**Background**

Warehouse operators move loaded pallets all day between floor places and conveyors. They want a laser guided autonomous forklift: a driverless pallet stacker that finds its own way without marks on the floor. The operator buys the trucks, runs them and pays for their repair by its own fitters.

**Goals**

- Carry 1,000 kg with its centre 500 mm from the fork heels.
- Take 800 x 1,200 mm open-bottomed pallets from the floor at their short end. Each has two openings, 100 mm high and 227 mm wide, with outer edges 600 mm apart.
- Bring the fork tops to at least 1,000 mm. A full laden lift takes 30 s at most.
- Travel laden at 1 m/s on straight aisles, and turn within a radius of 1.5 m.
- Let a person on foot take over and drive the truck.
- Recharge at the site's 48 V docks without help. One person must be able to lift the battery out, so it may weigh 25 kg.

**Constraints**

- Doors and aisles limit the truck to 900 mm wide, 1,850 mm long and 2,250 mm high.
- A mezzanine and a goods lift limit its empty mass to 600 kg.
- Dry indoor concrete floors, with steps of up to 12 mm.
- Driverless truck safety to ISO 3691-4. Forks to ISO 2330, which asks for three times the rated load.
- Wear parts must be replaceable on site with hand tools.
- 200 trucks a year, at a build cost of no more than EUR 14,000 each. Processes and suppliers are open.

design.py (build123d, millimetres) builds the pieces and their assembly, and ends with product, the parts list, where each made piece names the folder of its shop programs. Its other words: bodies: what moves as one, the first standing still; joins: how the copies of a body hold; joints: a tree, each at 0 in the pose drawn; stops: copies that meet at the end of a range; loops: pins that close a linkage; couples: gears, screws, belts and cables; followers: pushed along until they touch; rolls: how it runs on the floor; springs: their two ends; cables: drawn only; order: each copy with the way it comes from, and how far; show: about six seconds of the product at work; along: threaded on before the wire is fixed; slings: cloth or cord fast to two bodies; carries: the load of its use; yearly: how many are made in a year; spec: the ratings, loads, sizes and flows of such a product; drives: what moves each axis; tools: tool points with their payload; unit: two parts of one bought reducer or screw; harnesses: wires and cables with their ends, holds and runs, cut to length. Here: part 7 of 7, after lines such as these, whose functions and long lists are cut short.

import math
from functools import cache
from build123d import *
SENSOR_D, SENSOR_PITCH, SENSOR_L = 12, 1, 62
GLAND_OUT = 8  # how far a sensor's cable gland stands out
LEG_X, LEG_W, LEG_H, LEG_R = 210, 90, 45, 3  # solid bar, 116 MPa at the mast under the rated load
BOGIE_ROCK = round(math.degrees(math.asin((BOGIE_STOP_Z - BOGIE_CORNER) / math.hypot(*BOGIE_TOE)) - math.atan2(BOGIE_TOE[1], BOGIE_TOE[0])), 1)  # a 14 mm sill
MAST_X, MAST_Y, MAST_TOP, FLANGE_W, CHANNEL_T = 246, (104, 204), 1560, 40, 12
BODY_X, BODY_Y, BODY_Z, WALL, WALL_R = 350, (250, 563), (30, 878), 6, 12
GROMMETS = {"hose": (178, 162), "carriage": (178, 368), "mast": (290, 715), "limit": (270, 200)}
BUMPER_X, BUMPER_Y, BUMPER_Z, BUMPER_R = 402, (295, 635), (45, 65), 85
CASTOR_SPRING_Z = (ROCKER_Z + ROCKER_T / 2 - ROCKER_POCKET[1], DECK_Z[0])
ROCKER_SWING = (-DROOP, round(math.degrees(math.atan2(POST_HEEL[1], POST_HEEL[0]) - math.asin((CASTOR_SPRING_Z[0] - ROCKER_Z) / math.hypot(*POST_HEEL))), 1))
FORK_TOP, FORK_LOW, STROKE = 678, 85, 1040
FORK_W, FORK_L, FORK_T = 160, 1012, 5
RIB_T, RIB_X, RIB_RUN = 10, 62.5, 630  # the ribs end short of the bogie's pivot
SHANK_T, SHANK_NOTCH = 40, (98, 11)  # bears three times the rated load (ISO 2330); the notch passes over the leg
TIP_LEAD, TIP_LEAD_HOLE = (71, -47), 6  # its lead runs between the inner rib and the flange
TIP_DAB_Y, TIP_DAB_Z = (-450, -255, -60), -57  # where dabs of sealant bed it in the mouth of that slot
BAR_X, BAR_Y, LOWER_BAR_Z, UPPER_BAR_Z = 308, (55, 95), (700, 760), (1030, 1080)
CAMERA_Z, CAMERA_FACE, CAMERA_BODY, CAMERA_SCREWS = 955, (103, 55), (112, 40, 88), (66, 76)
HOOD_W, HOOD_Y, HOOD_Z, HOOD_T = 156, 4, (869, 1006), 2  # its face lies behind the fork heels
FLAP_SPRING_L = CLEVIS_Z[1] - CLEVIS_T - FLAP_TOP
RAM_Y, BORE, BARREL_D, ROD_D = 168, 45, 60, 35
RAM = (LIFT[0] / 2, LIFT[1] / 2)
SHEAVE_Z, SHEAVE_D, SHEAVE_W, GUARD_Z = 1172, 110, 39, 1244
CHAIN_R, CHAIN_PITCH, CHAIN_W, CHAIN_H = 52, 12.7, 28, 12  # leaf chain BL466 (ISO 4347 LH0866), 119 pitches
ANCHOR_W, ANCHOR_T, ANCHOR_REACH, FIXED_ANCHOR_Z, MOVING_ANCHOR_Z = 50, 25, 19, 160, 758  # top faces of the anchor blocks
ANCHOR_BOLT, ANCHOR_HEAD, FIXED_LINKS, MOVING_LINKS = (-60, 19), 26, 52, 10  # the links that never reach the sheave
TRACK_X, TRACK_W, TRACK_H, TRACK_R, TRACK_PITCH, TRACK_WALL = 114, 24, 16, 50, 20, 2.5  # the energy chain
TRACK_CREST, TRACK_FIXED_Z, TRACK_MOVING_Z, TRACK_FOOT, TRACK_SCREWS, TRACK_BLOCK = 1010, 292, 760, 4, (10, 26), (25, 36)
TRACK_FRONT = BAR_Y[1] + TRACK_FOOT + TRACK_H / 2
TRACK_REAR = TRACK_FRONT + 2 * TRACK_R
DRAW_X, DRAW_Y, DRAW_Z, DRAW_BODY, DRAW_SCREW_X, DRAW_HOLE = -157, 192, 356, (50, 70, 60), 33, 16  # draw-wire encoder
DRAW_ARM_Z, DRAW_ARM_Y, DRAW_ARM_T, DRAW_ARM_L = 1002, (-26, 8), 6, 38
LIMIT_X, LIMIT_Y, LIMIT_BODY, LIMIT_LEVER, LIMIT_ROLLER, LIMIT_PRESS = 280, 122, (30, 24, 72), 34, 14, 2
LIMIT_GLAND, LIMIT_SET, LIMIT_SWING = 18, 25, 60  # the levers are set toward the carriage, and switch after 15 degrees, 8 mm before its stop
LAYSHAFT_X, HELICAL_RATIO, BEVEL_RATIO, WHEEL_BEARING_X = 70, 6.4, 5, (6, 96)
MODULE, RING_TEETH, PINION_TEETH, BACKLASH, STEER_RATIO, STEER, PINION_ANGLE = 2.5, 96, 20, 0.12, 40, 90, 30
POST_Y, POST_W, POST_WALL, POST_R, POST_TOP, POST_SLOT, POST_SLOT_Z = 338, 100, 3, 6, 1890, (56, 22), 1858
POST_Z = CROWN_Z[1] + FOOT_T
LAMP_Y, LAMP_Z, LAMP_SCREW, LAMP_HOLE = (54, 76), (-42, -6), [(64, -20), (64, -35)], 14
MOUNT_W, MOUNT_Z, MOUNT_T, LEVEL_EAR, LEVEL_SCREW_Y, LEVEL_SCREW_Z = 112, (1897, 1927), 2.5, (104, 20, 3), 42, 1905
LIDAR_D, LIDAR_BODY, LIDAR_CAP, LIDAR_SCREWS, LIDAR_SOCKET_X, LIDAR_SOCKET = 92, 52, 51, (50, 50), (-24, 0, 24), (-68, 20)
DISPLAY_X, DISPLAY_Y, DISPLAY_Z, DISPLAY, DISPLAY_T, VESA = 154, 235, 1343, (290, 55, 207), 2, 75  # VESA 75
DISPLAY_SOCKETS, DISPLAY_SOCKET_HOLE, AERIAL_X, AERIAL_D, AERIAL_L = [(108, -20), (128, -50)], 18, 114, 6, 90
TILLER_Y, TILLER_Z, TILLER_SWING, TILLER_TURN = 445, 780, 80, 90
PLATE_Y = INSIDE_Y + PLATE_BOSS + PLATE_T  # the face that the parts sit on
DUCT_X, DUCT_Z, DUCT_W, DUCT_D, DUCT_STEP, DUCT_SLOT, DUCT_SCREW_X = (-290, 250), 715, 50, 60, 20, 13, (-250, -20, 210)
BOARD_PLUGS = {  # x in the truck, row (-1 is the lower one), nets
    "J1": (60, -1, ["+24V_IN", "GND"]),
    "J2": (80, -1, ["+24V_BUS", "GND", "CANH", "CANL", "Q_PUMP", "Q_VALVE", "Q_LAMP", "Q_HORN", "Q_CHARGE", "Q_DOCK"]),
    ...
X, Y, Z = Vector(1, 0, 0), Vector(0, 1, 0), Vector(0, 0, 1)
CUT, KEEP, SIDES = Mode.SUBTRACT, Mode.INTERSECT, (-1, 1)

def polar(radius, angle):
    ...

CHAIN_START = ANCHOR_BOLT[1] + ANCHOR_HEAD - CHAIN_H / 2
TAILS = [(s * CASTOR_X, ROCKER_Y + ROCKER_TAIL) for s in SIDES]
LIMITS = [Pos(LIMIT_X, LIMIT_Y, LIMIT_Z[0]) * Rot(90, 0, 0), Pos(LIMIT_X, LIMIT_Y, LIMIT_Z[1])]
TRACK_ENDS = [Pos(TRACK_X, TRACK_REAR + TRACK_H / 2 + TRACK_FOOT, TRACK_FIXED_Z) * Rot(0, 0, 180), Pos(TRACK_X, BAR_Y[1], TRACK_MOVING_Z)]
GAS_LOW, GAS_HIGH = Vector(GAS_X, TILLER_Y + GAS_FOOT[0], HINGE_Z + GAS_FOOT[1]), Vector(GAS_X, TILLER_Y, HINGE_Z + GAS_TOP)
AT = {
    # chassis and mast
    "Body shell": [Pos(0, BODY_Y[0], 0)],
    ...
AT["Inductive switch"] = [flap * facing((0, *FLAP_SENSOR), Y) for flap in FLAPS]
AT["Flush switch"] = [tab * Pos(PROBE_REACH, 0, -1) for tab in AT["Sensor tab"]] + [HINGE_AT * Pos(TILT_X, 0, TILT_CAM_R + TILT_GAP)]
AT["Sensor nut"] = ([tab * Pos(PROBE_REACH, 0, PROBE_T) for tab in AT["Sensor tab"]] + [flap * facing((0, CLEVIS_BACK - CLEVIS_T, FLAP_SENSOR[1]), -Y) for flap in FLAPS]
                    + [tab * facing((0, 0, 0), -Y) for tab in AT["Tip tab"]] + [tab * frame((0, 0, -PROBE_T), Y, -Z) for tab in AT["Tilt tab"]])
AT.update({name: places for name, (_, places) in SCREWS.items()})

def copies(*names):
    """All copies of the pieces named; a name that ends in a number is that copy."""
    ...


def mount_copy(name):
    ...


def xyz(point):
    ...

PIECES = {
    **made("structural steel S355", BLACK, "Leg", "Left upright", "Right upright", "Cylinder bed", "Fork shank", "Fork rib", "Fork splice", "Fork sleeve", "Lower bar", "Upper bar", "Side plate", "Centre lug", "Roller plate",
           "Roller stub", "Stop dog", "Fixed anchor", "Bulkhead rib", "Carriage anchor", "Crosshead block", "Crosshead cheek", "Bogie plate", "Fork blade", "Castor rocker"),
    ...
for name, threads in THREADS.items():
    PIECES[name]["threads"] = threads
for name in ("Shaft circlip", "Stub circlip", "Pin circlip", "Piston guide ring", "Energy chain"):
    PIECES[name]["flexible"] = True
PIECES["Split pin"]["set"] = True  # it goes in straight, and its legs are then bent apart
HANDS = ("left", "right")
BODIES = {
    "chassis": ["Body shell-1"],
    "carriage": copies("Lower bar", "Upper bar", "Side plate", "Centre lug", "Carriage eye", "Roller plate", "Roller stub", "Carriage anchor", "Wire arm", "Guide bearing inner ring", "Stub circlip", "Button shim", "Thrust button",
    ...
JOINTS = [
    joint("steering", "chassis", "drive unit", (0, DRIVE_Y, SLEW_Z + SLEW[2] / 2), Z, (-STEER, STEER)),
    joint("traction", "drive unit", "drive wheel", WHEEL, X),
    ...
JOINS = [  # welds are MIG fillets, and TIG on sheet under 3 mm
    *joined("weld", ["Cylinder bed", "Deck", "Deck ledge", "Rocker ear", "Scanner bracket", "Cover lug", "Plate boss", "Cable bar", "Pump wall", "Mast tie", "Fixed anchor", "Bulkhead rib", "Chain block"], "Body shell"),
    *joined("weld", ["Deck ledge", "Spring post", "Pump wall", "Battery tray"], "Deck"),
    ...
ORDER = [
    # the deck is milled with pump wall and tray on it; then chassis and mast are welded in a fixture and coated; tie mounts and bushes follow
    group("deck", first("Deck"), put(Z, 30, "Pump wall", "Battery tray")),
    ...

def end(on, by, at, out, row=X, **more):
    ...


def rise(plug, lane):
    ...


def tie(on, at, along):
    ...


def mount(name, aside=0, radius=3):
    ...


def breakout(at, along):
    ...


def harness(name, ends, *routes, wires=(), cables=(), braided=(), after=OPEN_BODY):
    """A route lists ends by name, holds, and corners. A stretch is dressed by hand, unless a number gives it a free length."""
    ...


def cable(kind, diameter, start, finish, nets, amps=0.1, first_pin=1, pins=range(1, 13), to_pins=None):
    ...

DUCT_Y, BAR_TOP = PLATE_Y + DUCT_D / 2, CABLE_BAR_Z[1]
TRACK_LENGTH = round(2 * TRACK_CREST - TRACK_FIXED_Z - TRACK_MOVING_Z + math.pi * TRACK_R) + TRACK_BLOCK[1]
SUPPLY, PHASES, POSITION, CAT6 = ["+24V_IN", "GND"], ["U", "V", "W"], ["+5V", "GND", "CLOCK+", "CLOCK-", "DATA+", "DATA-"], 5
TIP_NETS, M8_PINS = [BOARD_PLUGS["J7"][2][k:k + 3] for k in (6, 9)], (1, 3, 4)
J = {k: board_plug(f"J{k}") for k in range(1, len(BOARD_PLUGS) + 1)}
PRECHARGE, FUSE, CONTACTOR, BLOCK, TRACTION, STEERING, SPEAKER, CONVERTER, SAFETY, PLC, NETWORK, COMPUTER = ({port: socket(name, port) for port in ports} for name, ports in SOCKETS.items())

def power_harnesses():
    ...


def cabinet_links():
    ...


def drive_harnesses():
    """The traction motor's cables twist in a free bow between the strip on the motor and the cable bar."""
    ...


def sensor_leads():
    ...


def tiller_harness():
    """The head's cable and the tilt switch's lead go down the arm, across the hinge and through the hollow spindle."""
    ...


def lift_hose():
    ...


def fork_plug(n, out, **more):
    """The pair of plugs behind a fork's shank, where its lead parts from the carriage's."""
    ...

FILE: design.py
def tip_lead(n):
    """From a tip sensor round the leg's nose, along the inner rib, through the shank, and up its back."""
    x, z, sensor = SIDES[n - 1] * (LEG_X - TIP_LEAD[0]), FORK_TOP + TIP_LEAD[1], AT["Tip sensor"][n - 1]
    blade, shank = (mount(f"{name} {n}", radius=2) for name in ("blade", "shank"))
    u, v, w = blade["at"]
    dabs = [{"by": "glue", "on": f"Fork rib-{n + 1}", **breakout((x, y, FORK_TOP + TIP_DAB_Z), Y)} for y in TIP_DAB_Y]
    return harness(f"Tip sensor {n}", {"a": end(f"Tip sensor-{n}", "lead", sensor * Pos(0, 0, SENSOR_L), Plane(sensor).z_dir), "b": fork_plug(n, -Z, mates=f"Carriage.tip {n}", fitted_in_place=True)},
                   ["a", tuple(xyz(sensor * Pos(0, 0, SENSOR_L + 12))), (u, v - 40, w), blade, (x, -RIB_RUN - 15, w), *dabs,
                    (x, -12, z), (x, SHANK_T + 16, z), (x, SHANK_T + 12, z + 40), (x, shank["at"][1], LOWER_BAR_Z[0]), shank, "b"],
                   cables=[cable("3x0.25 cable", 4, "a", "b", TIP_NETS[n - 1], to_pins=M8_PINS)], after=mount_copy(f"shank {n}"))


def carriage_harness():
    camera = (40, HOOD_Y + HOOD_T + CAMERA_BODY[1], CAMERA_Z)
    backs = [xyz(place * Pos(0, 0, SENSOR_L)) for place in AT["Inductive switch"]]
    top, foot, (way_x, way_z), riser_tie = mount("carriage", radius=5), mount("chain", radius=5), GROMMETS["carriage"], mount("chain riser", radius=5)
    moving, fixed = (tie(f"Energy chain {name} end", place * Pos(0, TRACK_FOOT + TRACK_H / 2, -TRACK_BLOCK[1] / 2), Z) for name, place in zip(("moving", "fixed"), TRACK_ENDS[::-1]))
    (x, y, _), (u, v, _), fork, flap = top["at"], riser_tie["at"], breakout((235, DUCT_Y + 10, DUCT_Z + 4), X), mount("flap")
    nets, bend = BOARD_PLUGS["J7"][2], [(TRACK_X, TRACK_FRONT, TRACK_CREST), (TRACK_X, TRACK_FRONT + TRACK_R, TRACK_CREST + TRACK_R), (TRACK_X, TRACK_REAR, TRACK_CREST)]
    return harness("Carriage", {"camera": end("Pallet camera", "M12 8", camera, Y), "left": end("Inductive switch-1", "lead", backs[0], Y), "right": end("Inductive switch-2", "lead", backs[1], Y),
                                **{f"tip {k}": fork_plug(k, Z, mates=f"Tip sensor {k}.b") for k in (1, 2)}, "board": J[7], "switch": NETWORK["camera"]},
                   ["tip 1", 190, (-118, 68, 875), (-88, 84, 815), flap], ["tip 2", 205, (114, 66, 877), (70, 90, 825), top],
                   ["camera", 150, (camera[0], y + 9, CAMERA_Z - 20), mount("camera"), 108, top],
                   ["left", 77, flap, 120, (x - 22, 95, backs[0][2] + 14), top], ["right", 112, (backs[1][0] - 15, 82, backs[1][2] + 5), (x + 22, 88, backs[1][2] + 22), top],
                   [top, 150, ((x + TRACK_X) / 2, y, LOWER_BAR_Z[0] - 14), moving, TRACK_LENGTH, *bend, fixed, 165, ((TRACK_X + way_x) / 2, 224, 212), foot,
                    370, (way_x, 222, way_z - 28), (way_x, BODY_Y[0], way_z), (way_x + 45, 292, way_z + 10), (u, v + 6, 440), riser_tie, 232, (u, v + 25, 670), fork],
                   [fork, 126, (195, DUCT_Y + 14, DUCT_Z + 8), (180, DUCT_Y + 18, DUCT_Z + 30), "board"], [fork, *rise(NETWORK["camera"], 4), "switch"],
                   cables=[cable("black Cat6 drag chain cable", CAT6, "camera", "switch", []), cable("3x0.25 drag chain cable", 4, "left", "board", nets[:3]), cable("3x0.25 drag chain cable", 4, "right", "board", nets[3:6], first_pin=4),
                           *[cable("3x0.25 drag chain cable", 4, f"tip {k}", "board", TIP_NETS[k - 1], first_pin=3 * k + 4, pins=M8_PINS) for k in (1, 2)]],
                   braided=[foot, riser_tie, fork])


def mast_harness():
    lidar = [(x, POST_Y + LIDAR_SOCKET[0], MOUNT_Z[1] + LIDAR_SOCKET[1]) for x in LIDAR_SOCKET_X[::2]]
    panel = [(DISPLAY_X + u, DISPLAY_Y - GLAND_OUT, DISPLAY_Z + v) for u, v in DISPLAY_SOCKETS]
    lamp, limit = (0, POST_Y + LAMP_Y[0], POST_TOP + sum(LAMP_Z) / 2), xyz(LIMITS[1] * Pos(-LIMIT_BODY[0] / 2, 0, -LIMIT_BODY[2] - LIMIT_GLAND))
    way_x, way_z = GROMMETS["mast"]
    head, fork = breakout((0, POST_Y, POST_SLOT_Z - 90), Z), breakout((way_x, PLATE_Y, way_z), Y)
    post, crown, upper, middle, lower = (mount(name, radius=7) for name in ("post", "crown", "strip 1", "strip 2", "strip 3"))
    (_, y, z), (u, v, _), nets = post["at"], upper["at"], BOARD_PLUGS["J9"][2]
    angled = {"exit": xyz(-Z), "keyed": "A and X coding"}
    ends = {"lidar supply": end("Navigation lidar", "M12 4", lidar[0], -Y, **angled), "lidar data": end("Navigation lidar", "M12 8", lidar[1], -Y, **angled),
            "panel supply": end("Touch panel", "M12 4", panel[0], -Y, **angled), "panel data": end("Touch panel", "M12 8", panel[1], -Y, **angled),
            "lamp": end("Warning lamp", "M8 3", lamp, -Y), "limit": end("Limit switch-2", "lead", limit, -Z), "board": J[9], "lidar port": NETWORK["lidar"], "panel port": NETWORK["display"]}
    return harness("Mast", ends,
                   *[[name, 225, (at[0], at[1] - 20, POST_SLOT_Z + 30), (at[0] * 0.7, POST_Y - POST_W / 2, POST_SLOT_Z), head] for name, at in zip(("lidar supply", "lidar data"), lidar)],
                   ["panel supply", 175, middle], ["panel data", 150, middle], ["lamp", (0, POST_Y - 12, lamp[2]), (0, POST_Y - 12, lamp[2] - 40), head], ["limit", 94, upper],
                   [head, 365, (0, POST_Y, POST_Z), (55, y + 25, z), post, 66, crown, 240, (MAST_X - 8, y - 4, z - 32), (u + 4, v + 40, z - 65), upper, 221, middle, 361, lower,
                    172, (u + 14, v + 22, way_z + 14), fork],
                   [fork, (way_x, DUCT_Y, way_z), *rise(J[9], 0), "board"],
                   *[[fork, (way_x, NETWORK[port]["at"][1] + 12, way_z), *rise(NETWORK[port], 0), name] for name, port in (("lidar port", "lidar"), ("panel port", "display"))],
                   cables=[cable("black Cat6", CAT6, "lidar data", "lidar port", []), cable("black Cat6", CAT6, "panel data", "panel port", []),
                           *[cable("2x0.34 cable", 4, name, "board", nets[2 * k:2 * k + 2], 0.5, 2 * k + 1, (1, 2) if name == "limit" else (1, 3))  # M8 and M12: plus on 1, minus on 3
                             for k, name in enumerate(("lidar supply", "panel supply", "lamp", "limit"))]],
                   braided=[post, crown, upper, middle, lower])


HARNESSES = [*power_harnesses(), *cabinet_links(), *drive_harnesses(), *sensor_leads(), tiller_harness(), lift_hose(), tip_lead(1), tip_lead(2), carriage_harness(), mast_harness()]

CHAIN_ENDS = (FIXED_ANCHOR_Z + CHAIN_START + FIXED_LINKS * CHAIN_PITCH, MOVING_ANCHOR_Z + CHAIN_START + MOVING_LINKS * CHAIN_PITCH)
PAYLOAD_KG, LOAD_CENTRE = 1000, 500
product = {
    "name": "Laser guided autonomous forklift (pallet stacker robot)",
    "yearly": 200,
    "pieces": PIECES,
    "bodies": BODIES,
    "joins": JOINS,
    "joints": JOINTS,
    "stops": [
        {"joint": "ram", "at": RAM[0], "between": ["Piston-1", "Cylinder base-1"]},
        {"joint": "ram", "at": RAM[1], "between": ["Piston-1", "Cylinder gland-1"]},
        *[{"joint": f"{hand} bogie", "at": s * BOGIE_ROCK, "between": [f"Bogie plate-{2 * k}", f"Bogie stop-{2 * k}"]} for k, hand in enumerate(HANDS, 1) for s in SIDES],
        *[{"joint": f"{hand} rocker", "at": angle, "between": [f"Castor rocker-{k}", stop]} for k, hand in enumerate(HANDS, 1) for angle, stop in zip(ROCKER_SWING, (f"Rocker pin-{k + 2}", f"Spring post-{k}"))],
        *[{"joint": "tiller", "at": angle, "between": ["Tiller knuckle-1", "Yoke base-1"]} for angle in (0, TILLER_SWING)],
        *[{"joint": "tiller swivel", "at": s * TILLER_TURN, "between": ["Yoke stop-1", pin]} for s, pin in zip(SIDES, copies("Swivel stop pin"))],
    ],
    "loops": [{"between": ["gas spring tube", "tiller"], "at": xyz(GAS_HIGH), "axis": xyz(X)}],
    "couples": [
        {"follows": "lift", "drive": "ram", "ratio": 2, "cable": True},  # a leaf chain, which only pulls: the carriage comes down by its weight
        {"follows": "layshaft", "drive": "traction", "ratio": BEVEL_RATIO, "between": ["Layshaft-1", "Wheel shaft-1"], "unit": True},
        {"follows": "traction rotor", "drive": "layshaft", "ratio": -HELICAL_RATIO, "between": ["Input pinion-1", "Layshaft-1"], "unit": True},
        {"follows": "steering pinion", "drive": "steering", "ratio": -RING_TEETH / PINION_TEETH, "between": ["Pinion-1", "Ring gear-1"]},
        {"follows": "steering rotor", "drive": "steering pinion", "ratio": STEER_RATIO, "between": ["Steering gearbox sun-1", "Steering gearbox output-1"], "unit": True},
    ],
    "followers": [
        {"joint": "lower limit", "between": ["Limit lever-1", "Lower bar-1"], "toward": -1},
        {"joint": "upper limit", "between": ["Limit lever-2", "Upper bar-1"], "toward": -1},
    ],
    "drives": [
        {"joint": "traction", "by": ["Traction stator-1", "Traction rotor-1"], "rated": 85, "peak": 250, "speed": 500, "brake": True},
        {"joint": "steering", "by": ["Steering stator-1", "Steering rotor-1"], "rated": 150, "peak": 400, "speed": 90},
        {"joint": "ram", "by": ["Cylinder base-1", "Piston-1"], "rated": 24000, "peak": 27000, "speed": 20, "brake": True},  # about 150 and 170 bar, upward only; no brake but the check valve holds the load
    ],
    "tools": [{"on": "Fork blade-1", "at": [-LEG_X, -LOAD_CENTRE, FORK_TOP], "payload_kg": PAYLOAD_KG / 2}, {"on": "Fork blade-2", "at": [LEG_X, -LOAD_CENTRE, FORK_TOP], "payload_kg": PAYLOAD_KG / 2}],
    "carries": [{"on": copies("Fork blade"), "newtons": 9810}],
    "rolls": {"along": [0, -1, 0], "driven_by": "traction",
              "wheels": [["traction", "Drive tyre-1"], *[[f"load roller {k}", f"Load roller-{k}"] for k in range(1, 5)], *[[f"{hand} castor wheel", f"Castor wheel-{k}"] for k, hand in enumerate(HANDS, 1)]]},

    "springs": [
        *[{"copy": f"Flap spring-{k}", "from": ["carriage", xyz(at * Pos(0, 0, FLAP_SPRING_L))], "to": [f"{hand} flap", xyz(at)]} for k, (hand, at) in enumerate(zip(HANDS, AT["Flap spring"]), 1)],
        *[{"copy": f"Castor spring-{k}", "from": ["chassis", [*at, CASTOR_SPRING_Z[1]]], "to": [f"{hand} rocker", [*at, CASTOR_SPRING_Z[0]]]} for k, (hand, at) in enumerate(zip(HANDS, TAILS), 1)],
    ],
    "slings": [["Energy chain-1", "chassis", "carriage"]],
    # The leaf chain is one length from anchor to anchor; its two ends are pieces, and the stretch that runs over the sheave is three cords
    "cables": [
        *[{"d": CHAIN_H - 1, "finish": "blackened steel", "through": [
            ["chassis", [x, RAM_Y + CHAIN_R, CHAIN_ENDS[0]], [0, 0, 1]],
            *[["ram", xyz((x, RAM_Y + polar(CHAIN_R, a)[0], SHEAVE_Z + polar(CHAIN_R, a)[1])), xyz((0, *polar(1, a + 90)))] for a in range(0, 181, 45)],
            ["carriage", [x, RAM_Y - CHAIN_R, CHAIN_ENDS[1]], [0, 0, -1]]]} for x in (-7, 0, 7)],
        {"d": 1, "finish": "stainless steel", "through": [["chassis", [DRAW_X, DRAW_Y, DRAW_Z + DRAW_BODY[2] / 2 + GLAND_OUT], [0, 0, 1]], ["carriage", [DRAW_X, DRAW_Y, DRAW_ARM_Z], [0, 0, 1]]]},  # the height encoder's wire
    ],
    "harnesses": HARNESSES,
    "order": ORDER,
    "show": [
        {"move": {"ram": RAM[0]}, "seconds": 1.2},
        {"move": {"traction": 300}, "seconds": 1.2},
        {"move": {"left flap": 29, "right flap": 29}, "seconds": 0.3},
        {"move": {"ram": RAM[1]}, "seconds": 1.8},
        {"move": {"traction": 0}, "seconds": 1.2},
        {"move": {"steering": STEER, "tiller": 60, "tiller swivel": 45}, "seconds": 1},
        {"move": {"steering": 0, "tiller": 0, "tiller swivel": 0, "ram": 0, "left flap": 0, "right flap": 0}, "seconds": 1},
    ],
    "spec": {
        "grams": 450000,
        "size": [2 * BUMPER_X, FORK_L + BUMPER_Y[1], MOUNT_Z[1] + LIDAR_BODY + LIDAR_CAP],
        "volts": 48,
        "loads": [{"in": "Cylinder barrel-1", "bar": 170}],
    },
}
